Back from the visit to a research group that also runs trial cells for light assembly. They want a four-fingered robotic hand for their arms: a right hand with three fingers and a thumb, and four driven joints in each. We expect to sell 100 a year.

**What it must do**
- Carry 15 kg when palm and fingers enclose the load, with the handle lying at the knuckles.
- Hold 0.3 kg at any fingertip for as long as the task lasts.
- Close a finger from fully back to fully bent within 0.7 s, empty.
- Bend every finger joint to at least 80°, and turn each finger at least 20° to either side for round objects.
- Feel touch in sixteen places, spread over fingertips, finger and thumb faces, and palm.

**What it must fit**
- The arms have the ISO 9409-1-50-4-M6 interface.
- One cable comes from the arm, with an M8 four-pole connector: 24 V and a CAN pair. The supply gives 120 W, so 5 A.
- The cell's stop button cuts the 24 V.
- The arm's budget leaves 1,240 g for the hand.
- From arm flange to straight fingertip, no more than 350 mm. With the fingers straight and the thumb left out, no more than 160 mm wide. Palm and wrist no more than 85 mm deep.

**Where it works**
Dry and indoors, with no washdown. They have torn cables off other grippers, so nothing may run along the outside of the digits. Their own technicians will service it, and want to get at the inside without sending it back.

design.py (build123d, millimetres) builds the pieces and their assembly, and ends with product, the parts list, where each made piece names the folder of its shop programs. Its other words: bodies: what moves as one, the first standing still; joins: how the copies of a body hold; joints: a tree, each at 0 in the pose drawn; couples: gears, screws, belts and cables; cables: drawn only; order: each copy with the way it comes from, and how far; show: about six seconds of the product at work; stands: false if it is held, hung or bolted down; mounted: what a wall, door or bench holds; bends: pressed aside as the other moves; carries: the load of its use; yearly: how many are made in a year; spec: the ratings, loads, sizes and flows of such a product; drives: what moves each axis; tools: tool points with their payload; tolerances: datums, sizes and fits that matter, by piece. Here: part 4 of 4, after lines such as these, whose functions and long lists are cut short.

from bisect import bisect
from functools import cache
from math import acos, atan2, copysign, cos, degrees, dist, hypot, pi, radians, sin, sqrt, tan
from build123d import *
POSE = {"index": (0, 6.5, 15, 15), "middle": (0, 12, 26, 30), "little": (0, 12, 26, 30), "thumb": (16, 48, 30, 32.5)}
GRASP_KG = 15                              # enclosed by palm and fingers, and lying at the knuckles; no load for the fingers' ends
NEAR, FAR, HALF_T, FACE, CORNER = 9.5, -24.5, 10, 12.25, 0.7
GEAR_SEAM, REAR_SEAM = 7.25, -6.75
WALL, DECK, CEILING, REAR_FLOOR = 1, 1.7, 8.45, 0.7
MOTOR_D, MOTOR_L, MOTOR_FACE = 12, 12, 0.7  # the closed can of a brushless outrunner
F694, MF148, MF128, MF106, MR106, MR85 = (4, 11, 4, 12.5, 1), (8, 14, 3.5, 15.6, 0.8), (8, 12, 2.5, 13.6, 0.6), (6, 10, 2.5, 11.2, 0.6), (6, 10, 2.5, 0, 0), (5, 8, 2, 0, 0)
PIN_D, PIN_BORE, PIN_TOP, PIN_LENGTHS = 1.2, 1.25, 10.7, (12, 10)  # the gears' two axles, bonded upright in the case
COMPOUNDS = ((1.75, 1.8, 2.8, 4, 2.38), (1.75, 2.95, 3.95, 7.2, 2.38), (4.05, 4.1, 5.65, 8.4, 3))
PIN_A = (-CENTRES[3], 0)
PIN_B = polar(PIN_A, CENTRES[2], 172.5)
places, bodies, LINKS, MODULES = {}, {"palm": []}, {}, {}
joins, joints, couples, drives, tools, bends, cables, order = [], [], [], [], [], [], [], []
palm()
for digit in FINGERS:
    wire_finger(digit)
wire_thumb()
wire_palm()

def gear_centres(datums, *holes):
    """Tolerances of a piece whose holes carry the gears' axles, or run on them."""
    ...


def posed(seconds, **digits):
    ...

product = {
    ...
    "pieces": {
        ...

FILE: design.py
        "Screw M2x6": {"bought": "ISO7045 M2x6", "finish": "blackened steel"},
        "Screw M2x8": {"bought": "ISO4762 M2x8", "finish": "blackened steel"},
        "Screw M2.5x8": {"bought": "ISO7380 M2.5x8", "finish": "blackened steel"},
        "Screw M3x4": {"bought": "ISO7380 M3x4", "finish": "blackened steel"},
        "Screw M3x5": {"bought": "ISO7380 M3x5", "finish": "blackened steel"},
        "Screw M3x8": {"bought": "ISO7380 M3x8", "finish": "blackened steel"},
        "Screw M4x10": {"bought": "ISO4762 M4x10", "finish": "blackened steel"},
        "Screw M1.6x20": {"bought": "servo case screw M1.6x20, pan head", "material": "steel", "finish": "blackened steel", "grams": 0.35, "threads": [{"male": True, "d": 1.6, "pitch": 0.35, "from": [0, 0, 0], "to": [0, 0, -20]}]},
        "Countersunk screw M2x5": {"bought": "ISO10642 M2x5", "finish": "stainless steel"},
        "Insert M2": {"bought": "INSERT M2x3"},
        "Plug": {"bought": "M8 panel plug, 4 poles, 30 V 5 A", "material": "brass", "finish": "chrome", "grams": 7, "threads": [{"male": True, "d": 8, "pitch": 1, "from": [0, 0, 0], "to": [0, 0, 8]}]},
        "Plug nut": {"bought": "panel nut M8x1, 11 across flats", "material": "brass", "finish": "chrome", "grams": 1.3, "threads": [{"male": False, "d": 8, "pitch": 1, "from": [0, 0, 0], "to": [0, 0, 3]}]},
        "Harness bush": {"bought": "nylon insulating sleeve 6 x 5.6 x 4", "material": "PA6", "finish": "black plastic", "grams": 0.02},
        "Long harness bush": {"bought": "nylon insulating sleeve 5 x 4.6 x 6", "material": "PA6", "finish": "black plastic", "grams": 0.02},
        "Status lamp": {"bought": "LED 3", "finish": "#101410 plastic"},
    },
    "tolerances": {
        "Module case": gear_centres([(FAR + WALL, 0, GEAR_SEAM), (F694[1] / 2, 0, 0)], *((*at, (DECK + MOTOR_FACE) / 2) for at in (PIN_A, PIN_B))),
        "Gear cover": gear_centres([(FAR + WALL, 0, GEAR_SEAM), (MF148[1] / 2, 0, PIN_TOP)], *((*at, PIN_TOP) for at in (PIN_A, PIN_B))),
        **{f"Pinion {k + 1}": gear_centres([(PIN_BORE * 0.7, 0, foot), (hub / 2, 0, (bottom + top) / 2)], (0, 0, top)) for k, (foot, bottom, top, _, hub) in enumerate(COMPOUNDS)},
    },
    "bodies": bodies,
    "joins": joins,
    "joints": joints,
    "couples": couples,
    "drives": drives,
    "tools": tools,
    "bends": bends,
    "cables": cables,
    "order": order,
    "show": [
        posed(1, index=(0, 0, 0, 0), middle=(0, 0, 0, 0), little=(0, 0, 0, 0), thumb=(16, 10, 0, 0)),               # open
        posed(1, index=(20, 30, 30, 20), middle=(0, 30, 30, 20), little=(-20, 30, 30, 20), thumb=(45, 30, 5, 10)),  # spread round a ball
        posed(1.4, index=(0, 58, 42, 25), middle=(0, 15, 15, 10), little=(0, 10, 10, 10), thumb=(75, 12, 25, 35)),  # pinch
        posed(0.8, index=(-8, 15, 15, 10), middle=(-8, 15, 15, 10), little=(-8, 15, 15, 10), thumb=(40, 30, 5, 10)),
        posed(1.4, index=(0, 65, 65, 50), middle=(0, 65, 65, 50), little=(0, 65, 65, 50), thumb=(25, 60, 45, 55)),  # close on a handle
        posed(1, **POSE),
    ],
    "carries": [{"on": ["Link pad-1", "Link pad-4", "Link pad-7"], "newtons": round(9.81 * GRASP_KG), "way": [0, -1, 0]}],  # a handle that lies across the three knuckles
    "stands": False,
    "mounted": ["Base flange-1"],
    "spec": {"grams": 1240, "volts": 24, "watts": 120, "mates": [["Base flange-1", "PCD 50"]]},
}
